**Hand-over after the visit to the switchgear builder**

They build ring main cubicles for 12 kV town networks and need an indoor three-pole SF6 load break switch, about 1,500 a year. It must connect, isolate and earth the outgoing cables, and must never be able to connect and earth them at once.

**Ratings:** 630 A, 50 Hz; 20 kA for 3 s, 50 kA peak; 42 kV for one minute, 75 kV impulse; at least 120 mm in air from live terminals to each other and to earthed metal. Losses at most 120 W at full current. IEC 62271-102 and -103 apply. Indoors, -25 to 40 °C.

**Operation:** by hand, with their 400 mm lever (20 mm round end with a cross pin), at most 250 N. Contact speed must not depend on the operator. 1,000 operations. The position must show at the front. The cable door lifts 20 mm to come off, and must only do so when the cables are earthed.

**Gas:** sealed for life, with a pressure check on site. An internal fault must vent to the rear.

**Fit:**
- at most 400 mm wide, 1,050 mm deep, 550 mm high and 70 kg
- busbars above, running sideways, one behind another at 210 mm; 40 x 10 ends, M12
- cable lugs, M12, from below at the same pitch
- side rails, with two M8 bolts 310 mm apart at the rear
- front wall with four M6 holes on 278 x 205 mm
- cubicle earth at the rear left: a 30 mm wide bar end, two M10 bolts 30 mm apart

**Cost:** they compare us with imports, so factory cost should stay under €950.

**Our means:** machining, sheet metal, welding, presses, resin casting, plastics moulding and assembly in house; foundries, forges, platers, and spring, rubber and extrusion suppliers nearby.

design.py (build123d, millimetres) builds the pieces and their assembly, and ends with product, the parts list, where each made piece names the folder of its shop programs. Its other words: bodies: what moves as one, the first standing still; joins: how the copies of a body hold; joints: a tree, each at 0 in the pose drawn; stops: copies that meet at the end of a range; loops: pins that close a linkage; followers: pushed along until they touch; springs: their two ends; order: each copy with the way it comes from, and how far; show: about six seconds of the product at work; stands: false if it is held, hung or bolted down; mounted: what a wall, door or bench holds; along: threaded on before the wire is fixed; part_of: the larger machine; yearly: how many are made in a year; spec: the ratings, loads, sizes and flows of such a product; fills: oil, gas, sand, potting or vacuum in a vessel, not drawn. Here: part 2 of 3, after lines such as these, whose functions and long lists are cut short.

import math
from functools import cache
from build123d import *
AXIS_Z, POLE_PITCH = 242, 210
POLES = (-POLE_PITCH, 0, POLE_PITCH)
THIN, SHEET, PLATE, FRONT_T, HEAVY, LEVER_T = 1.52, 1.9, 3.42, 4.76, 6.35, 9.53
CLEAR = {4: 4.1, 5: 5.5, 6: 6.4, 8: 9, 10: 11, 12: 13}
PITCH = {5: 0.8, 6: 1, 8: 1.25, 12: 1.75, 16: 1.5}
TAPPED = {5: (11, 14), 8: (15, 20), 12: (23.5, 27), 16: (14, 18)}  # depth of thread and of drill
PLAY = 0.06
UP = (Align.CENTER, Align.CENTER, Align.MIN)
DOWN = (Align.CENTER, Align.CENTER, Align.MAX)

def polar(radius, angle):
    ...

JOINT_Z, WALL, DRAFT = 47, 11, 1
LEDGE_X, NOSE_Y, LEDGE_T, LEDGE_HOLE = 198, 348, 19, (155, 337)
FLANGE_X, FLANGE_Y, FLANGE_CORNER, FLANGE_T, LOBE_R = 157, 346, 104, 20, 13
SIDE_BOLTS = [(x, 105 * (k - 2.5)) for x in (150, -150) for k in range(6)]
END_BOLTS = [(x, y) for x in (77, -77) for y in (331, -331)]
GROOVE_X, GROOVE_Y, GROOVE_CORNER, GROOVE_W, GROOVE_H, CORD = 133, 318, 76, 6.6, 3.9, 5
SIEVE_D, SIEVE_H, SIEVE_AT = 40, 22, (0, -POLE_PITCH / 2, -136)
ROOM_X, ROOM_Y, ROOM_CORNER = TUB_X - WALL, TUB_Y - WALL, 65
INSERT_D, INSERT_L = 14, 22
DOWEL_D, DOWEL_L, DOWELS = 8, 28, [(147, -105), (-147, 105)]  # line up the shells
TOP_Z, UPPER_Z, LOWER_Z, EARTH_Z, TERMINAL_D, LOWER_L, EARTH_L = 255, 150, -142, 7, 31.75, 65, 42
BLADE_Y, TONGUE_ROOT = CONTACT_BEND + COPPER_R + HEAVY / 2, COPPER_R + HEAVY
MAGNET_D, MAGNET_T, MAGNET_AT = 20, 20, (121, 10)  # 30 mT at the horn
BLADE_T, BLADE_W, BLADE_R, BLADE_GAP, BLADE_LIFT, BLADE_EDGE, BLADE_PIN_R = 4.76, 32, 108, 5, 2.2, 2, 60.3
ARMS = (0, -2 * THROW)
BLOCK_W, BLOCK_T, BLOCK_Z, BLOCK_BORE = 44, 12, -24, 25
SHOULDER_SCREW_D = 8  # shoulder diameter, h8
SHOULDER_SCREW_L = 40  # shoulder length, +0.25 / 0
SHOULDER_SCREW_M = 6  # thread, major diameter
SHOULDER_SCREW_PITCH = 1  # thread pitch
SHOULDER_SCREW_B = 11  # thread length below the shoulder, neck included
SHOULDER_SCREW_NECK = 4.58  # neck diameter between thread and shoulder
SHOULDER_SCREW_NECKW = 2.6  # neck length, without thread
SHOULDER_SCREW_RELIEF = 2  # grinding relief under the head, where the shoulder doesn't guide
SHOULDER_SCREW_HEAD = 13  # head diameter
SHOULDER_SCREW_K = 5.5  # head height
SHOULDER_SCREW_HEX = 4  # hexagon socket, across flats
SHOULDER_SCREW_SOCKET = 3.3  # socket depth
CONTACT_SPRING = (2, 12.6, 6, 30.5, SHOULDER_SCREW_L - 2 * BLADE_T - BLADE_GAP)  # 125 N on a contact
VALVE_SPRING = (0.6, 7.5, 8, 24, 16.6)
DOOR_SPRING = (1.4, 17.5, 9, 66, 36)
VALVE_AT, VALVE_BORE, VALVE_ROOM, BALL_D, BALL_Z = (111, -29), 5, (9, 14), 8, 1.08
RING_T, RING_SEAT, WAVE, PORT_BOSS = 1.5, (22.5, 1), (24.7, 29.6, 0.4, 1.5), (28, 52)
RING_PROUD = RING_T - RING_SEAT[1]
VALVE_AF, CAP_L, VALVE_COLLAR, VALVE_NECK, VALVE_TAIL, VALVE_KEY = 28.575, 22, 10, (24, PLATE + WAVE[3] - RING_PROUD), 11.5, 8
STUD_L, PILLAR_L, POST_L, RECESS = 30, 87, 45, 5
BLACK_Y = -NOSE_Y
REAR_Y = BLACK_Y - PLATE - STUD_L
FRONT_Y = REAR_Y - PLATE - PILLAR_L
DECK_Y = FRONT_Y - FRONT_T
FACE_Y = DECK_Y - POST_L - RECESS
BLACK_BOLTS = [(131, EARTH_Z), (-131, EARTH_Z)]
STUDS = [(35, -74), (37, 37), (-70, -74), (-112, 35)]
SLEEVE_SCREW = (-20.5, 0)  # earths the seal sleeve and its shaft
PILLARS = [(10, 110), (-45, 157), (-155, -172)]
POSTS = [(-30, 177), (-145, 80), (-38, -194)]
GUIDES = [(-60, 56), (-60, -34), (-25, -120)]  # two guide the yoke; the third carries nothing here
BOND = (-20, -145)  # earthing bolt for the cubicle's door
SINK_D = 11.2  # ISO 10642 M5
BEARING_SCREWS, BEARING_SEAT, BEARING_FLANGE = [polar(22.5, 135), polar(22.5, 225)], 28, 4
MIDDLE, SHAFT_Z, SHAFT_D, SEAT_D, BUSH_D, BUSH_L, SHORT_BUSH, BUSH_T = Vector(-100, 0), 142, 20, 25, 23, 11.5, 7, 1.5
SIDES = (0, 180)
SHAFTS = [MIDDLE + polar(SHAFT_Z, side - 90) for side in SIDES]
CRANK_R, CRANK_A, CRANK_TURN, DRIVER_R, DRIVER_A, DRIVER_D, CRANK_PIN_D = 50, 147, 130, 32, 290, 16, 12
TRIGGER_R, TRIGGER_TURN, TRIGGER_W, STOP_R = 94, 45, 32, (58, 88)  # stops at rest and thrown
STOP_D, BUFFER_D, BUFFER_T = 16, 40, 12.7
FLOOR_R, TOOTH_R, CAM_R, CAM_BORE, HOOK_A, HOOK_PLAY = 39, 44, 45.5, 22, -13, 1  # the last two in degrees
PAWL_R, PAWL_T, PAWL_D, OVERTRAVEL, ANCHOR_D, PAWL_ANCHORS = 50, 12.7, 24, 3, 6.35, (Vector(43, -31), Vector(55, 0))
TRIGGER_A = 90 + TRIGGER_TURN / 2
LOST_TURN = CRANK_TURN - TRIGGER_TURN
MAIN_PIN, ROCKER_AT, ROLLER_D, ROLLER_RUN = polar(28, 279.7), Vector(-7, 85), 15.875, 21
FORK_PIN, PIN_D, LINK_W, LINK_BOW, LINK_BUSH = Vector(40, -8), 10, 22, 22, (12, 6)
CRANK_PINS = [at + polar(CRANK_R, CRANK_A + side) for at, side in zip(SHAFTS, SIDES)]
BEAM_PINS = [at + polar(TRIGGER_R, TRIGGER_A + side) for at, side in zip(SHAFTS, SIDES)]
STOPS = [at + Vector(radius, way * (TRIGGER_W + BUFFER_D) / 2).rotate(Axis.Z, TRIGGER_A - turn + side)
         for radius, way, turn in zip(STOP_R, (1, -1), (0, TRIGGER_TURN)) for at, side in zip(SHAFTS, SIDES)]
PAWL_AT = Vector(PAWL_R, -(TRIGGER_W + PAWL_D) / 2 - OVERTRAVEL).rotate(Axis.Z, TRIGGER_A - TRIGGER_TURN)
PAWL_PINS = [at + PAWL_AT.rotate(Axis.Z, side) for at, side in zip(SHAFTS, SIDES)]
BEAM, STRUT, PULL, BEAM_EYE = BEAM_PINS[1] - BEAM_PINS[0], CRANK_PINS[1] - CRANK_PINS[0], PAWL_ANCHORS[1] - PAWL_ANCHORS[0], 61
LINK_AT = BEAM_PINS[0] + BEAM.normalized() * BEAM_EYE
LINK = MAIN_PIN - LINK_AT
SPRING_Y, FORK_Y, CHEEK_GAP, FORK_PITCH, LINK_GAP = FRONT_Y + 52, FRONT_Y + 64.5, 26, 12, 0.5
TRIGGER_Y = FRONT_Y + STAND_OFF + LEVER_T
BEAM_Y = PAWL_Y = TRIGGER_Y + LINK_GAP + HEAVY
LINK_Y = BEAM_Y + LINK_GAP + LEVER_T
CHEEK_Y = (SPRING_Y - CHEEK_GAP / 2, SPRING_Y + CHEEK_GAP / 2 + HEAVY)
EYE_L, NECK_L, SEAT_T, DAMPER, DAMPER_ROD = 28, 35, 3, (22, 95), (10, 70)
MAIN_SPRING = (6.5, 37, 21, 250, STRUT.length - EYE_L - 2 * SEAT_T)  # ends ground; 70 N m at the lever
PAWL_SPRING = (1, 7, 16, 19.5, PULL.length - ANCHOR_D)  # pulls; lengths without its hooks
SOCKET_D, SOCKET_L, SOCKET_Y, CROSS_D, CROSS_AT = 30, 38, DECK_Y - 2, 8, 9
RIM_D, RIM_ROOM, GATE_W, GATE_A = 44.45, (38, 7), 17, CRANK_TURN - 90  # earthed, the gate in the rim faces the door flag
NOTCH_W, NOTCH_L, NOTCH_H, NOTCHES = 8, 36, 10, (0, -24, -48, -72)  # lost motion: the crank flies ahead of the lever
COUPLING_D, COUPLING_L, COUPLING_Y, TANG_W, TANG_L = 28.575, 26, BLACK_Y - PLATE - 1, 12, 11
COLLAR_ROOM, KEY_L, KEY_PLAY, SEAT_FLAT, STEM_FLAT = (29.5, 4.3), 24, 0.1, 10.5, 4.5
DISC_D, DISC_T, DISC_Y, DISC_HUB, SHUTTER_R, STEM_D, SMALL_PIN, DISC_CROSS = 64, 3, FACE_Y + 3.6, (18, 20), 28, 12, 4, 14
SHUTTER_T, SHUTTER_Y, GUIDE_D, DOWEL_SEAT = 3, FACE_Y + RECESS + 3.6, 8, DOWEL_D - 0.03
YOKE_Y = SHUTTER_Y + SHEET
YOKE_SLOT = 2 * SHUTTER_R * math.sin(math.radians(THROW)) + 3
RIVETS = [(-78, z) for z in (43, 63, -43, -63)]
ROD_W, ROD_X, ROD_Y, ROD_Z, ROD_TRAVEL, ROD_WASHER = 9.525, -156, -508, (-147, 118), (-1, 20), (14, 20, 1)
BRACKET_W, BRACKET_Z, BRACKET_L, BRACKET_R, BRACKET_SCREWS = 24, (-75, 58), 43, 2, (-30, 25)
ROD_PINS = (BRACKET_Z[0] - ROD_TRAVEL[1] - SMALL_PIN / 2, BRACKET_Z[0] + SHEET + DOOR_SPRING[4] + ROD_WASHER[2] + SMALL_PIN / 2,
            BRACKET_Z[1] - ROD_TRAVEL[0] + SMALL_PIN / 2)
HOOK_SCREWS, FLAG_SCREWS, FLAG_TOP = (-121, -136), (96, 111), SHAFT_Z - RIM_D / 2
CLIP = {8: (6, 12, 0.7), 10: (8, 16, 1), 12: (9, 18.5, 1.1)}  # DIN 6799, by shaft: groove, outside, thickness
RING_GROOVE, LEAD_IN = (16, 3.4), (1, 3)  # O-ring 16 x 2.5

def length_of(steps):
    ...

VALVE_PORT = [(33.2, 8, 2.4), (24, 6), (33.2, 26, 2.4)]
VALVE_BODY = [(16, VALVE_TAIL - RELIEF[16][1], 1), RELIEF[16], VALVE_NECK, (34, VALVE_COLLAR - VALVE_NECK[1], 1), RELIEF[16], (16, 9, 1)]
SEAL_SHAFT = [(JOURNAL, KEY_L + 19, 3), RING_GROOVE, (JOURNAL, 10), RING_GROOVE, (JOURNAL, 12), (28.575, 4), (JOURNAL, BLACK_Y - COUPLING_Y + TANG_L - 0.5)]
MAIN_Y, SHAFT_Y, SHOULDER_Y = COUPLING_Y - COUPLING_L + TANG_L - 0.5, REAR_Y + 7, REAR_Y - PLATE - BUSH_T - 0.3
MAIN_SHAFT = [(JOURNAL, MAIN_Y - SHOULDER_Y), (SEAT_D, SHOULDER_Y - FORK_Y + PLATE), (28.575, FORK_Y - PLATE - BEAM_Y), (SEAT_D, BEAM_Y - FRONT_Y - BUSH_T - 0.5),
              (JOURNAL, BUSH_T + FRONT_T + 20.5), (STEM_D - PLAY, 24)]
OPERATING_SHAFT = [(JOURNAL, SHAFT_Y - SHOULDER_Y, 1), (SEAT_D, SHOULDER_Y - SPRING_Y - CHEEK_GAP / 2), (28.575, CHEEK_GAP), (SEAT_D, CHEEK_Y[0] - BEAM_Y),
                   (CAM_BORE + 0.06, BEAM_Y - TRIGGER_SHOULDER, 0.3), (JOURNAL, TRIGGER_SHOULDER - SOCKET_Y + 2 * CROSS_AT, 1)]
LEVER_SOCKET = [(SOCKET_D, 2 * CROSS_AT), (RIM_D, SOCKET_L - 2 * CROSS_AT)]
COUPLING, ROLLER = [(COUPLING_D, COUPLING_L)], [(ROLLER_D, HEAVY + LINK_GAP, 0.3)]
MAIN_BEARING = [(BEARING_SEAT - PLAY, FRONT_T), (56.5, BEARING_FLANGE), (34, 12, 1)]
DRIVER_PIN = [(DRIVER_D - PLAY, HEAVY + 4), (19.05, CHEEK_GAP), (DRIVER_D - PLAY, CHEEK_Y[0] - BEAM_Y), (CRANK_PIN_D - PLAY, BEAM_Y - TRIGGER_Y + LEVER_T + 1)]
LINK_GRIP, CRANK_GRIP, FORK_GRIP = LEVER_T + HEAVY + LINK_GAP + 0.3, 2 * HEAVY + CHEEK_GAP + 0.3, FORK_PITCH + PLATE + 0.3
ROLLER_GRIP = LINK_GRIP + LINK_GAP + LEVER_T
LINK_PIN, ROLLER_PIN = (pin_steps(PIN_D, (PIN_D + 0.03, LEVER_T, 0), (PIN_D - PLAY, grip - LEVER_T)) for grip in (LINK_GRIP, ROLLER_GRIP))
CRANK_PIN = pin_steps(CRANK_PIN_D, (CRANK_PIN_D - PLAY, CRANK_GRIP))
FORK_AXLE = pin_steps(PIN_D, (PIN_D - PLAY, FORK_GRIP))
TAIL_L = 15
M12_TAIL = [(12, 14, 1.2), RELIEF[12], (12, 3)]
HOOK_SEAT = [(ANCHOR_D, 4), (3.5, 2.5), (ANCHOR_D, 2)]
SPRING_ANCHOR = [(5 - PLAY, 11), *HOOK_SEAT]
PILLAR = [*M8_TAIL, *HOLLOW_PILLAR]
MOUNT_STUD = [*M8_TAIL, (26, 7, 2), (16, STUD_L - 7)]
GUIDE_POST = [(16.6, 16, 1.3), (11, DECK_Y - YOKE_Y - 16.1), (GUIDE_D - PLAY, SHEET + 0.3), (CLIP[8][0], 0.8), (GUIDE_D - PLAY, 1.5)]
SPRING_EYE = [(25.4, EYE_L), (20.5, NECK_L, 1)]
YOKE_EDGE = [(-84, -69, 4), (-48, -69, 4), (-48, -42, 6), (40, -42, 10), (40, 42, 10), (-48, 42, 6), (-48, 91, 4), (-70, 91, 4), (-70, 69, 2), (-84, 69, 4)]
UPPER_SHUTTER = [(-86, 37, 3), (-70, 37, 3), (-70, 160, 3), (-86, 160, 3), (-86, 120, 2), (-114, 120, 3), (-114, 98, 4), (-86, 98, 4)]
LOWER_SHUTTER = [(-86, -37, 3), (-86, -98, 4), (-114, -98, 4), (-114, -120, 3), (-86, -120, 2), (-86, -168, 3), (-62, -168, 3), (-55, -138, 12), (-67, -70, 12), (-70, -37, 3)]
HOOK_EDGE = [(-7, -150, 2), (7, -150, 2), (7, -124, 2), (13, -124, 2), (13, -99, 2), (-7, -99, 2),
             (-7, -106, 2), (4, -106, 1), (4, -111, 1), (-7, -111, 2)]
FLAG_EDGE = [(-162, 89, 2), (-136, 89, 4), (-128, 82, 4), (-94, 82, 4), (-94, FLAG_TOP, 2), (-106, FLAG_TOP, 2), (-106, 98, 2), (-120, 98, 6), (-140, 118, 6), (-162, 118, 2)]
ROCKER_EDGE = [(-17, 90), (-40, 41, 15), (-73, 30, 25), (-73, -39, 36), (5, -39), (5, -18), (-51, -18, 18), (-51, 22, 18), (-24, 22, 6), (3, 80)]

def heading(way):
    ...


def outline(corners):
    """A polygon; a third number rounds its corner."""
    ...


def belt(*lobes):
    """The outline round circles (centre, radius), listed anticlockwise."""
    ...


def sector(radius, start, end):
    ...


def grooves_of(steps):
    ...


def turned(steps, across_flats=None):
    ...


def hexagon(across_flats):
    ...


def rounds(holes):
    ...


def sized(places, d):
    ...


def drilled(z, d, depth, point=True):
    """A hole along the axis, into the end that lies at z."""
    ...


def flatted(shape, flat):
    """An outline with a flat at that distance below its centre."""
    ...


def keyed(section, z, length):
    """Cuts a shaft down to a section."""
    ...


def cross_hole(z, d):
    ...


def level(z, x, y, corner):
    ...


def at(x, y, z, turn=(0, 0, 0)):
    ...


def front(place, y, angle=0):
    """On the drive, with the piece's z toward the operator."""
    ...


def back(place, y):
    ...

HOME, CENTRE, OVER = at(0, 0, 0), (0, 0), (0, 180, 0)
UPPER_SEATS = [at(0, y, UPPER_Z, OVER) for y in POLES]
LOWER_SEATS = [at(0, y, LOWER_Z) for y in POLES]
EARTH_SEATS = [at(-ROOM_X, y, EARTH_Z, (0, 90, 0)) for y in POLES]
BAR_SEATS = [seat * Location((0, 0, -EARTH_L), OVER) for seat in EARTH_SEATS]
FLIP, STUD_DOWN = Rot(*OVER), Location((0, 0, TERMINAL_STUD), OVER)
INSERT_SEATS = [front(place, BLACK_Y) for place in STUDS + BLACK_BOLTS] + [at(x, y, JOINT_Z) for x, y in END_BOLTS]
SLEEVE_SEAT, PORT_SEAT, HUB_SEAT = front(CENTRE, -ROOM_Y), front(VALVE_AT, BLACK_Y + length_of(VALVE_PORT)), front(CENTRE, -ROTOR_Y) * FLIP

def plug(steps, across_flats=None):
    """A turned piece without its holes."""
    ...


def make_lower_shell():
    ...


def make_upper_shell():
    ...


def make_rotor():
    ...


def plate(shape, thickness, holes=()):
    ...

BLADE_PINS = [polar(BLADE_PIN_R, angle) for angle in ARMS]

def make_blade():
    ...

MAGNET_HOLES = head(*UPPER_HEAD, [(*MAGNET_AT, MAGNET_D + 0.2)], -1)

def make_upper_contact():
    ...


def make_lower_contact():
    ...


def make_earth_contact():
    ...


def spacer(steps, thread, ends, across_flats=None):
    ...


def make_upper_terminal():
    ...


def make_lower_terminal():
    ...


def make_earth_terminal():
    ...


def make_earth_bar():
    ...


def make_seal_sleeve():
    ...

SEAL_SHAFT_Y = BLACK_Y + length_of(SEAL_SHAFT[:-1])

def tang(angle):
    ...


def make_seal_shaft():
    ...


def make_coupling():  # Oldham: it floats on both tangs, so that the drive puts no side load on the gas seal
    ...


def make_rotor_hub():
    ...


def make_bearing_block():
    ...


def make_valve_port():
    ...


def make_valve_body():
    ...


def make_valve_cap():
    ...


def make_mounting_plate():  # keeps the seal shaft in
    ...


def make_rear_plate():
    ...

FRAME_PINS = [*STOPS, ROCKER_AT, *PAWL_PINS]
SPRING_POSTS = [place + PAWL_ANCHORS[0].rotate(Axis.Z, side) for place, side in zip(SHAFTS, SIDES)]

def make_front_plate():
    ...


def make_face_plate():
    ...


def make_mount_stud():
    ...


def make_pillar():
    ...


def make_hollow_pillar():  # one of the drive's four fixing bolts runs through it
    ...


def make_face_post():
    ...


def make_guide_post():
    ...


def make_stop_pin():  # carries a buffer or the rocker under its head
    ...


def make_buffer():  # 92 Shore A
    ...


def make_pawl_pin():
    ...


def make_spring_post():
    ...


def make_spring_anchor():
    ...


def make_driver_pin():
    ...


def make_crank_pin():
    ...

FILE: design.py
def make_link_pin():
    return plug(LINK_PIN)


def make_roller_pin():
    return plug(ROLLER_PIN)


def make_roller():
    with BuildPart() as roller:
        turned(ROLLER)
        Hole(LINK_BUSH[0] / 2)
    return roller.part


def make_fork_pin():
    return plug(FORK_AXLE)


def make_main_bearing():
    with BuildPart() as bearing:
        turned(MAIN_BEARING)
        Hole(BUSH_D / 2)
        with Locations(*BEARING_SCREWS):
            Hole(CLEAR[5] / 2)
    return bearing.part


MAIN_CROSS = (MAIN_Y - DISC_Y - DISC_CROSS, SMALL_PIN)
MAIN_FLATS = [(flat, length_of(MAIN_SHAFT[:k]), MAIN_SHAFT[k][1]) for flat, k in ((SEAT_FLAT, 3), (STEM_FLAT, 5))]  # time both cranks
SHAFT_CROSS = (SHAFT_Y - SOCKET_Y + CROSS_AT, CROSS_D)


def make_main_shaft():
    with BuildPart() as shaft:
        turned(MAIN_SHAFT)
        cross_hole(*MAIN_CROSS)
        keyed(tang(90), 0, TANG_L)
        for flat, start, length in MAIN_FLATS:
            with Locations((0, -flat, start)):
                Box(SEAT_D, SEAT_D, length, align=(Align.CENTER, Align.MAX, Align.MIN), mode=Mode.SUBTRACT)
    return shaft.part


def make_operating_shaft():
    with BuildPart() as shaft:
        turned(OPERATING_SHAFT)
        cross_hole(*SHAFT_CROSS)
    return shaft.part


def make_lever_socket():
    with BuildPart() as socket:
        turned(LEVER_SOCKET)
        Hole(SHAFT_D / 2)
        cross_hole(CROSS_AT, CROSS_D)
        with BuildSketch(Plane.XY.offset(SOCKET_L)):
            Circle(RIM_ROOM[0] / 2)
            Rectangle(RIM_D, GATE_W, rotation=GATE_A, align=(Align.MIN, Align.CENTER))
        extrude(amount=-RIM_ROOM[1], mode=Mode.SUBTRACT)
        with BuildSketch(Plane.XY.offset(SOCKET_L - RIM_ROOM[1])):
            for angle in NOTCHES:
                RectangleRounded(NOTCH_W, NOTCH_L, 3.2, rotation=angle)
        extrude(amount=-NOTCH_H, mode=Mode.SUBTRACT)
    return socket.part


CHEEK_PINS = [polar(CRANK_R, CRANK_A), polar(DRIVER_R, DRIVER_A)]
WELD_SEAT = (0, 0, SEAT_D + 0.2)


def make_crank_cheek():
    shape = belt((CHEEK_PINS[0], 13), (CHEEK_PINS[1], 14), (CENTRE, 24))
    return plate(shape, HEAVY, [WELD_SEAT, *sized(CHEEK_PINS[1:], DRIVER_D + 0.1), *sized(CHEEK_PINS[:1], CRANK_PIN_D)])


def make_trigger():
    start = DRIVER_A - TRIGGER_A
    with BuildPart() as trigger:
        with BuildSketch():
            SlotCenterPoint((TRIGGER_R / 2, 0), (TRIGGER_R, 0), TRIGGER_W)
            Circle(FLOOR_R)
            add(sector(TOOTH_R, HOOK_A + HOOK_PLAY - TRIGGER_A, 0))  # the tooth for the pawl
            track = Edge.make_circle(DRIVER_R, start_angle=start - LOST_TURN, end_angle=start)
            SlotArc(track, 28)
            SlotArc(track, CRANK_PIN_D + 0.4, mode=Mode.SUBTRACT)  # idle until past dead centre
            rounds([(0, 0, BUSH_D), (TRIGGER_R, 0, PIN_D)])
        extrude(amount=LEVER_T)
    return trigger.part


def make_pawl():  # locks a resting trigger, so that the rotor can neither creep nor swing through open
    tip, root = polar(FLOOR_R, HOOK_A), polar(CAM_R + 3.5, HOOK_A)
    with BuildPart() as pawl:
        with BuildSketch():
            add(outline([(root.X, PAWL_AT.Y), (root.X, root.Y, 1), (tip.X, tip.Y, 0.6), (37, -16, 1), (52, -22, 6), (64, -13, 8), (PAWL_AT.X + PAWL_D / 2 - 0.5, PAWL_AT.Y)]))
            with Locations(PAWL_AT):
                Circle(PAWL_D / 2)
            rounds(sized([PAWL_AT], CRANK_PIN_D) + sized(PAWL_ANCHORS[1:], 5))
        extrude(amount=PAWL_T)
    return pawl.part


def make_trip_cam():  # lifts the pawl between dead centre and the end of the trigger's slot
    crest = HOOK_A + LOST_TURN - 5
    with BuildPart() as cam:
        with BuildSketch():
            add(belt((CENTRE, 24), (CHEEK_PINS[1], 13)))
            add(sector(CAM_R, crest, HOOK_A + CRANK_TURN + 8))
            Polygon(CENTRE, polar(FLOOR_R - 2, crest - 36), polar(CAM_R, crest), align=None)
            rounds([(0, 0, CAM_BORE), *sized(CHEEK_PINS[1:], CRANK_PIN_D + 0.1)])
        extrude(amount=HEAVY)
    return cam.part


def make_rocker():  # bowed round the main shaft
    with BuildPart() as rocker:
        with BuildSketch():
            add(outline(ROCKER_EDGE))
            for place, boss, bore in ((ROCKER_AT, 30, STOP_D), (MAIN_PIN, 24, PIN_D)):
                with Locations(place):
                    Circle(boss / 2)
                    Circle(bore / 2, mode=Mode.SUBTRACT)
        extrude(amount=LEVER_T)
    return rocker.part


def make_beam():
    with BuildPart() as beam:
        with BuildSketch():
            SlotCenterPoint((BEAM.length / 2 + 2, 0), (0, 0), LINK_W + 1)
            SlotCenterPoint((BEAM.length - 11.5, 0), (BEAM.length + 4, 0), PIN_D + 0.2, mode=Mode.SUBTRACT)
            rounds(sized([CENTRE, (BEAM_EYE, 0)], LINK_BUSH[0]))
        extrude(amount=HEAVY)
    return beam.part


def make_link():
    with BuildPart() as link:
        with BuildSketch():
            SlotArc(Edge.make_three_point_arc((0, 0), (LINK.length / 2, -LINK_BOW), (LINK.length, 0)), LINK_W)  # bowed round the main shaft
            rounds([(0, 0, PIN_D), (LINK.length, 0, LINK_BUSH[0])])
        extrude(amount=LEVER_T)
    return link.part


def flatted_hole(d, flat):
    with BuildSketch() as sketch:
        Circle(d / 2 + 0.05)
    return flatted(sketch.sketch, flat + 0.05)


def make_main_crank():
    tail, way = (43, 12), MAIN_PIN.normalized()
    end = MAIN_PIN + way * ROLLER_RUN
    with BuildPart() as crank:
        with BuildSketch():
            add(belt((CENTRE, 22), (tail, 15)))
            SlotCenterPoint(end / 2, end, 34)
            SlotCenterPoint((MAIN_PIN - way + end) / 2, end, ROLLER_D + 0.2, mode=Mode.SUBTRACT)
            add(flatted_hole(SEAT_D, SEAT_FLAT), mode=Mode.SUBTRACT)
            rounds([(*tail, 7)])
        extrude(amount=HEAVY)
    return crank.part


def make_shutter_crank():
    with BuildPart() as crank:
        with BuildSketch():
            add(belt((CENTRE, 13), ((SHUTTER_R, 0), 10)))
            add(flatted_hole(STEM_D - PLAY, STEM_FLAT), mode=Mode.SUBTRACT)
            rounds([(SHUTTER_R, 0, DOWEL_SEAT)])
        extrude(amount=HEAVY)
    return crank.part


def make_fork_plate():  # the pair drives nothing here
    return plate(belt((CENTRE, 21), (FORK_PIN, 14), ((14, 28), 15), ((2, 28), 15)), PLATE, [WELD_SEAT, (FORK_PIN.X, FORK_PIN.Y, PIN_D + 0.2)])


def make_spring_eye():  # screws onto each end of the damper, which guides the main spring and keeps it captive
    with BuildPart() as eye:
        add(spacer(SPRING_EYE, 8, [1]))
        cross_hole(EYE_L / 2, CRANK_PIN_D)
    return eye.part


def disc_moulding():
    with BuildPart() as disc:
        Cylinder(DISC_D / 2, DISC_T, align=UP)
        Cone(DISC_HUB[0] / 2 - 0.4, DISC_HUB[0] / 2, DISC_HUB[1], align=DOWN)
        fillet(disc.faces().filter_by(Axis.Z).sort_by(Axis.Z)[1].inner_wires().edges(), 1)
        Cone(STEM_D / 2 + 0.2, STEM_D / 2, DISC_HUB[1], align=DOWN, mode=Mode.SUBTRACT)
        with BuildSketch(Plane.XY.offset(DISC_T).rotated((0, 0, -36))):  # the line that shows the blades' position
            Rectangle(46, 2.5)
            with Locations((21.75, -3)):
                Rectangle(2.5, 8)
            with Locations((-23, 8)):
                Rectangle(4, 22)
        extrude(amount=-0.6, mode=Mode.SUBTRACT)
    return disc.part


def make_position_disc():
    with BuildPart() as disc:
        add(disc_moulding())
        cross_hole(-DISC_CROSS, SMALL_PIN)
    return disc.part


def make_yoke():
    with BuildPart() as yoke:
        with BuildSketch():
            add(outline(YOKE_EDGE))
            with Locations(*GUIDES[:2]):
                SlotCenterToCenter(YOKE_SLOT, GUIDE_D + 0.2, rotation=90, mode=Mode.SUBTRACT)
            SlotCenterToCenter(YOKE_SLOT, DISC_HUB[0] + 2, rotation=90, mode=Mode.SUBTRACT)
            SlotCenterPoint((SHUTTER_R / 2, 0), (SHUTTER_R + 1, 0), DOWEL_D + 0.2, mode=Mode.SUBTRACT)
            rounds(sized(RIVETS, CLEAR[4]))
        extrude(amount=SHEET)
    return yoke.part


def make_upper_shutter():  # covers the earthing socket when closed
    return plate(outline(UPPER_SHUTTER), SHUTTER_T, sized(RIVETS[:2], CLEAR[4]))


def make_lower_shutter():  # covers the switch socket when earthed
    return plate(outline(LOWER_SHUTTER), SHUTTER_T, sized(RIVETS[2:], CLEAR[4]))


ROD_HOLE = ROD_W + 0.3


def make_rod_bracket():
    (low, high), outer = BRACKET_Z, BRACKET_R + SHEET
    with BuildPart() as bracket:
        section = outline([(low, BRACKET_L), (low, 0, outer), (high, 0, outer), (high, BRACKET_L), (high - SHEET, BRACKET_L), (high - SHEET, SHEET, BRACKET_R),
                           (low + SHEET, SHEET, BRACKET_R), (low + SHEET, BRACKET_L)])
        extrude(Plane.YZ * section, BRACKET_W / 2, both=True)
        with Locations((0, 0, DECK_Y - ROD_Y)):
            Box(ROD_HOLE, 200, ROD_HOLE, mode=Mode.SUBTRACT)
        with Locations(*[(0, z) for z in BRACKET_SCREWS]):
            Hole(CLEAR[5] / 2)
    return bracket.part


def make_door_rod():
    with BuildPart() as rod:
        with Locations((0, 0, ROD_Z[0])):
            Box(ROD_W, ROD_W, ROD_Z[1] - ROD_Z[0], align=UP)
        with Locations(*[Location((0, 0, z), (90, 0, 0)) for z in ROD_PINS]):
            Hole(SMALL_PIN / 2)
        with Locations(*[Location((0, 0, z), (90, 0, 0)) for z in FLAG_SCREWS]):
            Hole(2.5)
        for z in HOOK_SCREWS:
            cross_hole(z, 5)
    return rod.part


# The cable door comes off only by being lifted, and its tongue takes the hook and the rod with it. Until the switch is earthed, the rim of the
# earthing socket keeps the flag, and so the door, down. With the door off, the spring holds the flag in the gate: the socket is locked and barred.
def make_door_flag():
    return plate(outline(FLAG_EDGE), PLATE, [(ROD_X, z, CLEAR[5]) for z in FLAG_SCREWS])


def make_door_hook():
    return plate(outline(HOOK_EDGE), SHEET, [(0, z, CLEAR[5]) for z in HOOK_SCREWS])


def ring(bore, outside, height):
    with BuildPart() as part:
        Cylinder(outside / 2, height, align=UP)
        Hole(bore / 2)
    return part.part


def coil(wire, outside, coils, free, fitted):
    return ring(outside - 2 * wire, outside, fitted)


def make_main_spring():
    return coil(*MAIN_SPRING)


def make_contact_spring():
    return coil(*CONTACT_SPRING)


def make_valve_spring():
    return coil(*VALVE_SPRING)


def make_pawl_spring():
    return coil(*PAWL_SPRING)


def make_door_spring():
    return coil(*DOOR_SPRING)


# Bought parts
HEADS = {8: (13, 5.3), 12: (18, 7.5)}  # ISO 4017
NUTS = {6: (10, 5.2), 8: (13, 6.8), 12: (18, 10.8)}  # ISO 4032, ISO 7042
WASHERS = {6: (6.4, 12, 1.6), 8: (8.4, 16, 1.6), 16: (17, 30, 3), 20: (21, 37, SEAT_T)}  # ISO 7089
LOCKS = {8: (8.1, 14.8, 2), 12: (12.2, 21.1, 2.5)}  # DIN 127
CONICAL = (13, 29, 3)  # DIN 6796, pressed flat
WASHER_T = WASHERS[8][2]


def make_bolt(d, length):
    with BuildPart() as bolt:
        turned([(1.16 * HEADS[d][0], HEADS[d][1], 1)], HEADS[d][0])
        Cylinder(d / 2, length, align=DOWN)
    return bolt.part


def make_nut(d, collar=0):
    with BuildPart() as nut:
        turned([(1.16 * NUTS[d][0], NUTS[d][1], 1)], NUTS[d][0])
        if collar:
            Cylinder(0.75 * d, collar, align=UP)
        Hole(d / 2)
    return nut.part


def make_pan_screw():
    with BuildPart() as screw:
        Cylinder(4.75, 3.7, align=UP)
        fillet(screw.edges().sort_by(Axis.Z)[-1], 2.2)
        Cylinder(2.5, 10, align=DOWN)
        with BuildSketch(Plane.XY.offset(3.7)):
            Rectangle(4.8, 1)
            Rectangle(1, 4.8)
        extrude(amount=-2.2, mode=Mode.SUBTRACT)
    return screw.part


def make_sunk_screw():
    with BuildPart() as screw:
        Cone(0, SINK_D / 2, SINK_D / 2, align=DOWN)
        Cylinder(2.5, 12, align=DOWN)
        extrude(hexagon(3), -1.9, mode=Mode.SUBTRACT)
    return screw.part


def make_shoulder_screw_screw():  # its shoulder sets the contact spring's length
    down = (Align.CENTER, Align.CENTER, Align.MAX)
    with BuildPart() as screw:
        with Locations((0, 0, SHOULDER_SCREW_L + SHOULDER_SCREW_K)):
            Cylinder(SHOULDER_SCREW_HEAD / 2, SHOULDER_SCREW_K, align=down)
        chamfer(screw.edges().group_by(Axis.Z)[-1], 0.04 * SHOULDER_SCREW_HEAD)
        with BuildSketch(Plane.XY.offset(SHOULDER_SCREW_L + SHOULDER_SCREW_K)):
            RegularPolygon(SHOULDER_SCREW_HEX / 2, 6, major_radius=False)
        extrude(amount=-SHOULDER_SCREW_SOCKET, mode=Mode.SUBTRACT)
        with Locations((0, 0, SHOULDER_SCREW_L)):
            Cylinder(0.47 * SHOULDER_SCREW_D, SHOULDER_SCREW_RELIEF, align=down)
        with Locations((0, 0, SHOULDER_SCREW_L - SHOULDER_SCREW_RELIEF)):
            Cylinder(SHOULDER_SCREW_D / 2, SHOULDER_SCREW_L - SHOULDER_SCREW_RELIEF, align=down)  # the ground shoulder
        chamfer(screw.edges().group_by(Axis.Z)[0], 0.03 * SHOULDER_SCREW_D)
        Cylinder(SHOULDER_SCREW_NECK / 2, SHOULDER_SCREW_NECKW, align=down)
        with Locations((0, 0, -SHOULDER_SCREW_NECKW)):
            Cylinder(SHOULDER_SCREW_M / 2, SHOULDER_SCREW_B - SHOULDER_SCREW_NECKW, align=down)  # the thread, at its major diameter
        chamfer(screw.edges().group_by(Axis.Z)[0], 0.6 * SHOULDER_SCREW_PITCH)
    return screw.part


def make_damper_body():
    with BuildPart() as body:
        turned([DAMPER])
        drilled(DAMPER[1], DAMPER_ROD[0] + 0.1, DAMPER_ROD[1], point=False)
        Cylinder(4, 10, align=DOWN)
    return body.part


def make_damper_rod():
    with BuildPart() as rod:
        Cylinder(DAMPER_ROD[0] / 2, DAMPER_ROD[1], align=UP)
        Cylinder(4, 10, align=DOWN)
    return rod.part


def make_wave_washer():  # earths the valve
    *sizes, thick, high = WAVE
    wave = (high - thick) / 2
    rims = [Edge.make_spline([polar(d / 2, a) + (0, 0, wave + polar(wave, 3 * a).X) for a in range(0, 360, 10)], periodic=True) for d in sizes]
    with BuildPart() as washer:
        extrude(Face.make_surface_from_curves(*rims), thick, dir=(0, 0, 1))
    return washer.part


def make_clip(shaft):
    groove, outside, thickness = CLIP[shaft]
    with BuildPart() as clip:
        add(ring(groove, outside, thickness))
        Box(outside, 0.85 * groove, 3 * thickness, align=(Align.MIN, Align.CENTER, Align.CENTER), mode=Mode.SUBTRACT)
    return clip.part


def make_spring_pin(d, length, taper):
    with BuildPart() as pin:
        Cylinder(d / 2, length, align=DOWN)
        chamfer(pin.edges().filter_by(GeomType.CIRCLE), taper, 0.1 * d)
        Hole(0.3 * d)
        Box(0.12 * d, d, length, align=(Align.CENTER, Align.MAX, Align.MAX), mode=Mode.SUBTRACT)
    return pin.part


def make_bush(length):
    with BuildPart() as bush:
        Cylinder(15, BUSH_T, align=UP)
        Cylinder(BUSH_D / 2, length - BUSH_T, align=DOWN)
        Hole(SHAFT_D / 2)
    return bush.part


def make_rivet():
    grip = SHUTTER_T + SHEET
    with BuildPart() as rivet:
        revolve(Plane.XZ * outline([(0, 2.4), (0, -grip - 2.4), (3.5, -grip - 2.4, 2.3), (3.5, -grip), (2, -grip), (2, 0), (3.5, 0), (3.5, 2.4, 2.3)]), Axis.Z)
    return rivet.part


def insert_body():
    return Pos(0, 0, -INSERT_L) * plug([(INSERT_D, 8), (11, 4), (INSERT_D, INSERT_L - 12)], 13)


def make_insert():
    with BuildPart() as insert:
        add(insert_body())
        Hole(4, INSERT_L - 3)
    return insert.part


def make_flange_ring():  # drawn round, squeezed 22 % when fitted
    with BuildPart() as seal:
        path = level(0, GROOVE_X, GROOVE_Y, GROOVE_CORNER).wire()
        with BuildSketch(Plane(path @ 0, z_dir=path % 0)):
            Circle(CORD / 2)
        sweep(path=path)
    return seal.part


def copies(name, *numbers):
    return [f"{name}-{number}" for number in numbers]


def run(name, first, last):
    return copies(name, *range(first, last + 1))


def point(place, y):
    return list(front(place, y).position)


def put(names, way=None, travel=40):
    return {"put": names, **({"from": list(way), "travel": travel} if way else {})}


ACROSS = Rot(0, 90, 0)
BLADE_SEATS = [front(place, y + BLADE_Y - BLADE_GAP / 2 - BLADE_T) for y in POLES for place in BLADE_PINS]
STRUT_ENDS = [front(pin, SPRING_Y, heading(STRUT) + side) * ACROSS for pin, side in zip(CRANK_PINS, SIDES)]
PAWL_SEATS = [front(place, PAWL_Y, side) for place, side in zip(SHAFTS, SIDES)]
PULL_SEATS = [seat * Pos(PAWL_ANCHORS[0]) * Location((0, 0, -HOOK_SEAT[0][1] - HOOK_SEAT[1][1] / 2), heading(PULL)) * ACROSS * Pos(0, 0, ANCHOR_D / 2) for seat in PAWL_SEATS]
VALVE_SEAT = front(VALVE_AT, BLACK_Y + TAPPED[16][1])
DOOR_SEAT = at(ROD_X, ROD_Y, BRACKET_Z[0] + SHEET)

if __name__ == "__main__":
    def each(piece, seats, lift=0):
        return [seat * Pos(0, 0, lift) * piece for seat in seats]

    flange_seats = [at(x, y, JOINT_Z + FLANGE_T) for x, y in SIDE_BOLTS + END_BOLTS]
    nut_seats = [*[at(x, y, JOINT_Z - LEDGE_T, OVER) for x, y in SIDE_BOLTS], *[back(place, REAR_Y) for place in PILLARS],
                 *[front(place, DECK_Y) for place in SPRING_POSTS], back(BOND, FRONT_Y)]
    pin_seats = [front(place, DECK_Y) for place in FRAME_PINS]
    contact_seats, clamped = UPPER_SEATS + LOWER_SEATS + EARTH_SEATS, HEAVY + CONICAL[2]
    bolt_seats = [*[front(place, DECK_Y) for place in PILLARS], *[front(place, REAR_Y - PLATE) for place in STUDS[1:]]]
    long_seat = front(STUDS[0], DECK_Y)
    black_seats = [front(place, BLACK_Y - PLATE - bar) for place, bar in zip(BLACK_BOLTS, (0, HEAVY))] + [front(BOND, DECK_Y)]
    hook_seat = Location(Plane.YZ.offset(ROD_X + ROD_W / 2)) * Pos(ROD_Y, AXIS_Z)
    screw_seats = [*[front(place, DECK_Y - BEARING_FLANGE) for place in BEARING_SCREWS],
                   *[front((ROD_X, z), DECK_Y - SHEET) for z in BRACKET_SCREWS], *[hook_seat * Pos(0, z, SHEET) for z in HOOK_SCREWS],
                   *[front(place, DECK_Y - POST_L - THIN) for place in POSTS],
                   *[front((ROD_X, z), ROD_Y - ROD_W / 2 - PLATE) for z in FLAG_SCREWS], front(SLEEVE_SCREW, BLACK_Y - PLATE)]
    link_seats = [*[back(place, TRIGGER_Y - LEVER_T) for place in BEAM_PINS], front(LINK_AT, LINK_Y, 90)]
    roller_seat = back(MAIN_PIN, TRIGGER_Y - LEVER_T)
    bush_seats = [*[front(place, REAR_Y - PLATE) for place in [*SHAFTS, CENTRE]], *[back(place, FRONT_Y) for place in SHAFTS]]
    eye_seats = [*[front(place, BEAM_Y - HEAVY / 2) for place in (BEAM_PINS[0], LINK_AT, MAIN_PIN)], front(MAIN_PIN, LINK_Y - LEVER_T + HEAVY / 2)]
    crank_seats = [front(place, CHEEK_Y[1]) for place in CRANK_PINS]
    valve, fork_seat = front(VALVE_AT, BLACK_Y), front(FORK_PIN, FORK_Y + FORK_PITCH)
    assembly = Compound(children=[
        HOME * make_lower_shell(),  # Lower shell-1
        HOME * make_upper_shell(),  # Upper shell-1
        *each(make_insert(), INSERT_SEATS),  # Insert
        *each(make_upper_terminal(), [seat * FLIP for seat in UPPER_SEATS]),  # Upper terminal
        *each(make_lower_terminal(), [seat * FLIP for seat in LOWER_SEATS]),  # Lower terminal
        *each(make_earth_terminal(), [seat * STUD_DOWN for seat in BAR_SEATS]),  # Earth terminal
        *each(make_upper_contact(), UPPER_SEATS),  # Upper contact
        *each(make_lower_contact(), LOWER_SEATS),  # Lower contact
        *each(make_earth_contact(), EARTH_SEATS),  # Earth contact
        *each(Cylinder(MAGNET_D / 2, MAGNET_T), [front((-x, UPPER_Z - z), y + BLADE_Y) for x, z, _ in MAGNET_HOLES for y in POLES]),  # Arc magnet
        *each(ring(*CONICAL), contact_seats + BAR_SEATS, HEAVY),  # Conical washer
        *each(make_bolt(12, 30), contact_seats, clamped),  # Contact bolt
        *each(ring(*LOCKS[12]), pin_seats),  # Lock washer M12
        *(each(make_nut(12), pin_seats, LOCKS[12][2]) + each(make_nut(12), BAR_SEATS, clamped)),  # Nut M12
        EARTH_SEATS[1] * Pos(0, 0, -EARTH_L - HEAVY) * make_earth_bar(),  # Earth bar-1
        SLEEVE_SEAT * make_seal_sleeve(),  # Seal sleeve-1
        front(CENTRE, 0) * make_rotor(),  # Rotor-1
        HUB_SEAT * make_rotor_hub(),  # Rotor hub-1
        front(CENTRE, ROOM_Y + BLOCK_T) * make_bearing_block(),  # Bearing block-1
        *each(make_blade(), [front(CENTRE, y + BLADE_Y) * flip for y in POLES for flip in (Rot(), Rot(180, 0, -ARMS[1]))], BLADE_GAP / 2),  # Blade
        *each(make_contact_spring(), BLADE_SEATS),  # Contact spring
        *each(make_shoulder_screw_screw(), BLADE_SEATS, CONTACT_SPRING[4] - SHOULDER_SCREW_L),  # Blade screw
        *each(ring(*WASHERS[6]), [seat * FLIP for seat in BLADE_SEATS], 2 * BLADE_T + BLADE_GAP),  # Washer M6
        *each(make_nut(6, 8), [seat * FLIP for seat in BLADE_SEATS], 2 * BLADE_T + BLADE_GAP + WASHERS[6][2]),  # Lock nut M6
        front(CENTRE, SEAL_SHAFT_Y) * make_seal_shaft(),  # Seal shaft-1
        *each(Torus(9.25, 1.25), [front(CENTRE, SEAL_SHAFT_Y - length_of(SEAL_SHAFT[:k])) for k in grooves_of(SEAL_SHAFT)], RING_GROOVE[1] / 2),  # Shaft O-ring
        at(0, 0, JOINT_Z - GROOVE_H + CORD / 2) * make_flange_ring(),  # Flange O-ring-1
        at(*SIEVE_AT) * Cylinder(SIEVE_D / 2, SIEVE_H, align=UP),  # Adsorbent-1
        *each(plug([(DOWEL_D, DOWEL_L)]), [*[at(x, y, JOINT_Z + DOWEL_L / 2 - 0.5) for x, y in DOWELS], front((SHUTTER_R, 0), DISC_Y + 0.4)], -DOWEL_L),  # Dowel
        *each(make_bolt(8, 60), flange_seats[:12], WASHER_T + LOCKS[8][2]),  # Flange bolt
        *each(make_bolt(8, 40), flange_seats[12:], WASHER_T + LOCKS[8][2]),  # End bolt
        *each(ring(*LOCKS[8]), flange_seats, WASHER_T),  # Lock washer M8
        *each(ring(*WASHERS[8]), flange_seats + nut_seats + bolt_seats + black_seats + [long_seat]),  # Washer M8
        *each(make_nut(8), nut_seats, WASHER_T),  # Nut M8
        *each(make_bolt(8, 16), bolt_seats, WASHER_T),  # Frame bolt
        *each(make_bolt(8, 20), black_seats, WASHER_T),  # Plate bolt
        long_seat * Pos(0, 0, WASHER_T) * make_bolt(8, 110),  # Long bolt-1
        PORT_SEAT * make_valve_port(),  # Valve port-1
        valve * Pos(0, 0, RING_PROUD - VALVE_TAIL) * make_valve_body(),  # Valve body-1
        valve * Pos(0, 0, BALL_Z) * Sphere(BALL_D / 2),  # Valve ball-1
        VALVE_SEAT * make_valve_spring(),  # Valve spring-1
        *each(ring(16.2, 22, RING_T), [valve * Pos(0, 0, z) for z in (-RING_T, VALVE_COLLAR)], RING_PROUD),  # Sealing ring
        valve * Pos(0, 0, PLATE) * make_wave_washer(),  # Wave washer-1
        valve * Pos(0, 0, 2 * RING_PROUD + VALVE_COLLAR) * make_valve_cap(),  # Valve cap-1
        front(CENTRE, BLACK_Y) * make_mounting_plate(),  # Mounting plate-1
        *each(make_mount_stud(), [front(place, BLACK_Y - PLATE) for place in STUDS], -TAIL_L),  # Mount stud
        front(CENTRE, REAR_Y) * make_rear_plate(),  # Rear plate-1
        *each(make_pillar(), [front(place, REAR_Y - PLATE) for place in PILLARS], -TAIL_L),  # Pillar
        front(STUDS[0], REAR_Y - PLATE) * make_hollow_pillar(),  # Hollow pillar-1

        front(CENTRE, FRONT_Y) * make_front_plate(),  # Front plate-1
        *each(make_bush(SHORT_BUSH), bush_seats),  # Plate bush
        *each(make_bush(BUSH_L), [*[front(place, TRIGGER_Y - LEVER_T) for place in SHAFTS], back(CENTRE, FRONT_Y)]),  # Frame bush
        front(CENTRE, FRONT_Y) * make_main_bearing(),  # Main bearing-1
        *each(make_stop_pin(), [back(place, FRONT_Y) for place in [*STOPS, ROCKER_AT]], -length_of(M12_TAIL)),  # Stop pin
        *each(make_buffer(), [back(place, FRONT_Y) for place in STOPS]),  # Buffer
        *each(make_pawl_pin(), [back(place, FRONT_Y) for place in PAWL_PINS], -length_of(M12_TAIL)),  # Pawl pin
        *each(make_pawl(), PAWL_SEATS),  # Pawl
        *each(make_spring_post(), [back(place, FRONT_Y) for place in SPRING_POSTS], -TAIL_L),  # Spring post
        *each(make_spring_anchor(), [seat * Location(PAWL_ANCHORS[1], OVER) for seat in PAWL_SEATS], -SPRING_ANCHOR[0][1]),  # Spring anchor
        *each(make_pawl_spring(), PULL_SEATS),  # Pawl spring
        *each(make_operating_shaft(), [front(place, SHAFT_Y) for place in SHAFTS]),  # Operating shaft
        *each(make_crank_cheek(), [front(place, y, side) for place, side in zip(SHAFTS, SIDES) for y in CHEEK_Y]),  # Crank cheek
        *each(make_driver_pin(), [front(place, SPRING_Y + CHEEK_GAP / 2, side) * Pos(CHEEK_PINS[1]) for place, side in zip(SHAFTS, SIDES)], -DRIVER_PIN[0][1]),  # Driver pin
        *each(make_trip_cam(), [front(place, BEAM_Y, side) for place, side in zip(SHAFTS, SIDES)]),  # Trip cam
        *each(make_crank_pin(), crank_seats, -CRANK_PIN[0][1]),  # Crank pin
        *each(make_clip(CRANK_PIN_D), [seat * Pos(0, 0, CRANK_GRIP) for seat in crank_seats] + [back(place, PAWL_Y + 0.3) for place in PAWL_PINS]),  # Crank clip
        *each(make_lever_socket(), [front(place, SOCKET_Y) for place in SHAFTS]),  # Lever socket
        *each(make_spring_pin(CROSS_D, SOCKET_D, 2), [front(place, SOCKET_Y - CROSS_AT) * ACROSS for place in SHAFTS], SOCKET_D / 2),  # Cross pin
        *each(make_spring_eye(), STRUT_ENDS, -EYE_L / 2),  # Spring eye
        STRUT_ENDS[1] * Pos(0, 0, EYE_L / 2 + NECK_L) * make_damper_body(),  # Damper body-1
        STRUT_ENDS[0] * Pos(0, 0, EYE_L / 2 + NECK_L) * make_damper_rod(),  # Damper rod-1
        *each(ring(*WASHERS[20]), STRUT_ENDS, EYE_L / 2),  # Seat washer
        STRUT_ENDS[0] * Pos(0, 0, EYE_L / 2 + SEAT_T) * make_main_spring(),  # Main spring-1
        *each(make_trigger(), [front(place, TRIGGER_Y, TRIGGER_A + side) for place, side in zip(SHAFTS, SIDES)]),  # Trigger
        front(BEAM_PINS[0], BEAM_Y, heading(BEAM)) * make_beam(),  # Beam-1
        front(LINK_AT, LINK_Y, heading(LINK)) * make_link(),  # Link-1
        front(CENTRE, TRIGGER_Y) * make_rocker(),  # Rocker-1
        back(ROCKER_AT, FRONT_Y) * ring(*WASHERS[16]),  # Rocker washer-1
        roller_seat * Pos(0, 0, -ROLLER_PIN[0][1]) * make_roller_pin(),  # Roller pin-1
        eye_seats[2] * Pos(0, 0, -length_of(ROLLER) / 2) * make_roller(),  # Roller-1
        *each(ring(PIN_D, *LINK_BUSH), eye_seats, -LINK_BUSH[1] / 2),  # Link bush
        *each(make_link_pin(), link_seats, -LINK_PIN[0][1]),  # Link pin
        *each(make_clip(PIN_D), link_seats, LINK_GRIP),  # Link clip
        roller_seat * Pos(0, 0, ROLLER_GRIP) * make_clip(PIN_D),  # Link clip-4
        front(CENTRE, COUPLING_Y) * make_coupling(),  # Coupling-1
        front(CENTRE, MAIN_Y) * make_main_shaft(),  # Main shaft-1
        front(CENTRE, BEAM_Y) * make_main_crank(),  # Main crank-1
        front(CENTRE, MAIN_Y - length_of(MAIN_SHAFT[:-1])) * make_shutter_crank(),  # Shutter crank-1
        *each(make_fork_plate(), [front(CENTRE, FORK_Y), front(CENTRE, FORK_Y + FORK_PITCH)]),  # Fork plate
        fork_seat * Pos(0, 0, -FORK_AXLE[0][1]) * make_fork_pin(),  # Fork pin-1
        fork_seat * Pos(0, 0, FORK_GRIP) * make_clip(PIN_D),  # Link clip-5
        *each(make_face_post(), [front(place, DECK_Y, 30) for place in POSTS]),  # Face post
        *each(make_guide_post(), [front(place, DECK_Y) for place in GUIDES]),  # Guide post
        *each(make_clip(GUIDE_D), [front(place, DECK_Y, 90) for place in GUIDES[:2]], length_of(GUIDE_POST[:3])),  # Guide clip
        front(CENTRE, YOKE_Y) * make_yoke(),  # Yoke-1
        front(CENTRE, SHUTTER_Y) * make_upper_shutter(),  # Upper shutter-1
        front(CENTRE, SHUTTER_Y) * make_lower_shutter(),  # Lower shutter-1
        *each(make_rivet(), [front(place, SHUTTER_Y - SHUTTER_T) for place in RIVETS]),  # Rivet
        front(CENTRE, DISC_Y) * make_position_disc(),  # Position disc-1
        front((ROD_X, 0), DECK_Y) * make_rod_bracket(),  # Rod bracket-1
        at(ROD_X, ROD_Y, 0) * make_door_rod(),  # Door rod-1
        DOOR_SEAT * make_door_spring(),  # Door spring-1
        hook_seat * make_door_hook(),  # Door hook-1
        DOOR_SEAT * Pos(0, 0, DOOR_SPRING[4]) * ring(*ROD_WASHER),  # Rod washer-1
        front(CENTRE, ROD_Y - ROD_W / 2) * make_door_flag(),  # Door flag-1
        *each(make_spring_pin(SMALL_PIN, 20, 0.75), [front((ROD_X, z), ROD_Y) for z in ROD_PINS] + [front(CENTRE, DISC_Y + DISC_CROSS) * ACROSS], 10),  # Small pin
        front(CENTRE, FACE_Y) * make_face_plate(),  # Face plate-1
        *each(make_pan_screw(), screw_seats),  # Screw M5
        *each(make_sunk_screw(), [back(place, FRONT_Y) for place in POSTS + GUIDES]),  # Post screw
    ])

RESIN, COPPER, BRASS, ACETAL = "cast epoxy", "copper ETP", "brass C360", "acetal (POM)"
MILD, TOUGH, FREE, C45, DEEP, WIRE = "mild steel S235", "structural steel S355", "free-cutting steel 11SMnPb30", "steel C45", "steel DC01", "spring steel"
HARD, ALLOY, SKINNED, AGED, PU = "wear steel 450 HB", "alloy steel 42CrMo4", "hardened shaft steel", "stainless steel 17-4PH", "rubber PU"
LINED = "mild steel strip with sintered bronze and PTFE lining"
OIL_DAMPER = "hydraulic damper 22 / 10, stroke 50, 150 extended, M8 studs, 1200 N at 0.7 m/s extending, free closing"
YELLOW = "#a39a58 zinc steel"  # yellow passivated
MADE = [
    (RESIN, "#a5141b plastic", ["Lower shell", "Upper shell", "Rotor"]),
    (COPPER, "silver", ["Upper terminal", "Lower terminal", "Earth terminal", "Upper contact", "Lower contact", "Earth contact", "Blade"]),
    (COPPER, "tin", ["Earth bar"]),
    (BRASS, "brass", ["Seal sleeve", "Valve port", "Valve body", "Valve cap"]),
    (ACETAL, "#dcd8c0 plastic", ["Bearing block", "Upper shutter", "Lower shutter"]),
    ("PA6-GF30", "black plastic", ["Position disc"]),
    (MILD, "black paint", ["Mounting plate"]),
    (FREE, "blackened steel", ["Mount stud"]),
    (MILD, YELLOW, ["Rear plate", "Fork plate", "Yoke", "Door flag"]),
    (TOUGH, YELLOW, ["Front plate", "Operating shaft", "Crank cheek", "Trip cam", "Driver pin", "Shutter crank"]),
    (HARD, YELLOW, ["Trigger", "Pawl", "Beam", "Link", "Rocker", "Main crank"]),
    (ALLOY, YELLOW, ["Main shaft", "Coupling", "Stop pin"]),
    (SKINNED, "blackened steel", ["Roller"]),
    (PU, "black rubber", ["Buffer"]),
    (FREE, YELLOW, ["Pillar", "Hollow pillar", "Face post", "Guide post", "Spring eye", "Rotor hub", "Fork pin", "Main bearing", "Spring post", "Spring anchor"]),
    (C45, YELLOW, ["Pawl pin", "Crank pin", "Link pin", "Roller pin"]),
    (C45, "zinc steel", ["Lever socket"]),
    (AGED, "stainless steel", ["Seal shaft"]),
    (DEEP, "zinc steel", ["Face plate", "Rod bracket"]),
    (MILD, "zinc steel", ["Door rod", "Door hook"]),
    (WIRE, "blackened steel", ["Main spring"]),
    ("stainless steel 304", "stainless steel", ["Contact spring", "Valve spring", "Pawl spring", "Door spring"]),
]
pieces = {name: {"folder": name.lower().replace(" ", "_"), "material": material, "finish": finish} for material, finish, names in MADE for name in names}


def thread(male, d, start, end):
    return {"male": male, "d": d, "pitch": PITCH[d], "from": [0, 0, start], "to": [0, 0, end]}


pieces["Valve port"]["threads"] = [thread(False, 16, length_of(VALVE_PORT), length_of(VALVE_PORT) - TAPPED[16][0])]
pieces["Valve body"]["threads"] = [thread(True, 16, 0, VALVE_BODY[0][1]), thread(True, 16, length_of(VALVE_BODY[:-1]), length_of(VALVE_BODY))]
pieces["Valve cap"]["threads"] = [thread(False, 16, 0, TAPPED[16][0])]
pieces["Pillar"]["threads"] = [thread(True, 8, 0, PILLAR[0][1]), thread(False, 8, length_of(PILLAR), length_of(PILLAR) - TAPPED[8][0])]
pieces["Mount stud"]["threads"] = [thread(True, 8, 0, MOUNT_STUD[0][1]), thread(False, 8, length_of(MOUNT_STUD), length_of(MOUNT_STUD) - TAPPED[8][0])]
pieces |= {name: {"bought": size, "finish": YELLOW} for name, size in {
    "Flange bolt": "ISO4017 M8x60", "End bolt": "ISO4017 M8x40", "Frame bolt": "ISO4017 M8x16", "Plate bolt": "ISO4017 M8x20", "Long bolt": "ISO4017 M8x110",
    "Nut M8": "ISO4032 M8", "Washer M8": "ISO7089 M8"}.items()}
pieces |= {name: {"bought": size} for name, size in {
    "Contact bolt": "ISO4017 M12x30", "Nut M12": "ISO4032 M12", "Dowel": "ISO2338 8x28", "Post screw": "ISO10642 M5x12", "Washer M6": "ISO7089 M6",
    "Seat washer": "ISO7089 M20", "Screw M5": "ISO7045 M5x10", "Crank clip": "DIN6799 9", "Link clip": "DIN6799 8", "Guide clip": "DIN6799 6",
    "Rivet": "RIVET 4x4.9", "Rocker washer": "ISO7089 M16"}.items()}
pieces |= {name: {"bought": size, "material": material, "finish": finish, "grams": grams} for name, size, material, finish, grams in [
    ("Shaft O-ring", "ORING 16x2.5", "rubber EPDM", "black rubber", 0.3),
    ("Flange O-ring", "O-ring 528 x 5, EPDM", "rubber EPDM", "black rubber", 38),
    ("Sealing ring", "flat sealing ring DIN 7603 16 x 22 x 1.5, copper, for M16", "copper", "copper", 2.3),
    ("Lock washer M8", "spring lock washer M8, DIN 127 B, 8.1 x 14.8 x 2", "zinc steel", YELLOW, 1.6),
    ("Lock washer M12", "spring lock washer M12, DIN 127 B, 12.2 x 21.1 x 2.5", "zinc steel", "zinc steel", 4),
    ("Lock nut M6", "all-metal lock nut ISO 7042 M6", "zinc steel", "zinc steel", 3),
    ("Blade screw", "shoulder screw 8 x 40, M6, ISO 7379, 12.9", "alloy steel 12.9", "blackened steel", 23),
    ("Conical washer", "conical spring washer M12, DIN 6796, 13 x 29 x 3", WIRE, "zinc steel", 12),
    ("Wave washer", "wave spring washer for bearing 6200, 29.6 x 24.7 x 0.4, 45 N", WIRE, "zinc steel", 0.7),
    ("Rod washer", "shim washer DIN 988 14 x 20 x 1", "steel", "zinc steel", 1.3),
    ("Valve ball", "check valve ball 8, EPDM 80 Shore A", "rubber EPDM", "black rubber", 0.3),
    ("Damper body", OIL_DAMPER, "steel", "black paint", 120),
    ("Damper rod", OIL_DAMPER, "hardened steel", "chrome", 50),
    ("Arc magnet", "samarium-cobalt magnet 20 x 20, axial, epoxy coated, 250 C", "SmCo magnet", "black paint", 53),
    ("Cross pin", "slotted spring pin ISO 8752 8 x 30, heavy duty, 42.76 kN", WIRE, "oiled spring steel", 7),
    ("Small pin", "slotted spring pin ISO 8752 4 x 20, heavy duty, 11.24 kN", WIRE, "oiled spring steel", 1.2),
    ("Frame bush", "flanged composite bush 20 x 23 x 11.5, flange 30", LINED, "tin-plated steel", 12),
    ("Plate bush", "solid flanged polymer bush 20 x 23 x 7, flange 30, 80 MPa", "PA6-GF30 with solid lubricant", "dark grey plastic", 1.7),
    ("Link bush", "plain composite bush 10 x 12 x 6", LINED, "tin-plated steel", 1.5),
    ("Insert", "closed hexagon casting insert M8 x 22, 13 across flats", "brass", "brass", 17),
    ("Adsorbent", "molecular sieve in a perforated can 40 x 22", "aluminium", "aluminium", 22)]}
pieces["Insert"]["threads"] = [thread(False, 8, 0, 3 - INSERT_L)]
pieces["Lock nut M6"]["threads"] = [thread(False, 6, 0, 8)]
pieces["Blade screw"]["threads"] = [thread(True, 6, -SHOULDER_SCREW_NECKW, -SHOULDER_SCREW_B)]
pieces["Damper body"]["threads"] = pieces["Damper rod"]["threads"] = [thread(True, 8, 0, -10)]

RIGHT, LEFT, REAR, FORE, ABOVE, BELOW = (1, 0, 0), (-1, 0, 0), (0, 1, 0), (0, -1, 0), (0, 0, 1), (0, 0, -1)
STRUT_WAY = Vector(STRUT.X, 0, STRUT.Y).normalized()
LOWER_INSERTS = [*run("Insert", 1, 10), *run("Lower terminal", 1, 3), *run("Earth terminal", 1, 3), "Seal sleeve-1", "Valve port-1"]
DRIVES = ((1, "switch"), (2, "earth"))
MAKE, BREAK = [(LOST_TURN, 0), (LOST_TURN, TRIGGER_TURN)], [(0, TRIGGER_TURN), (0, 0)]
AT_OPEN = {"switch": 0, "switch throw": 0, "earth": 0, "earth throw": 0}
EARTHED = AT_OPEN | {"earth": LOST_TURN, "earth throw": TRIGGER_TURN}


def others(joint):
    return {name: 0 for name in AT_OPEN if name != joint}


def hinge(name, on, moves, place, y, **more):
    return {"name": name, "type": "hinge", "on": on, "moves": moves, "at": point(place, y), "axis": REAR, **more}
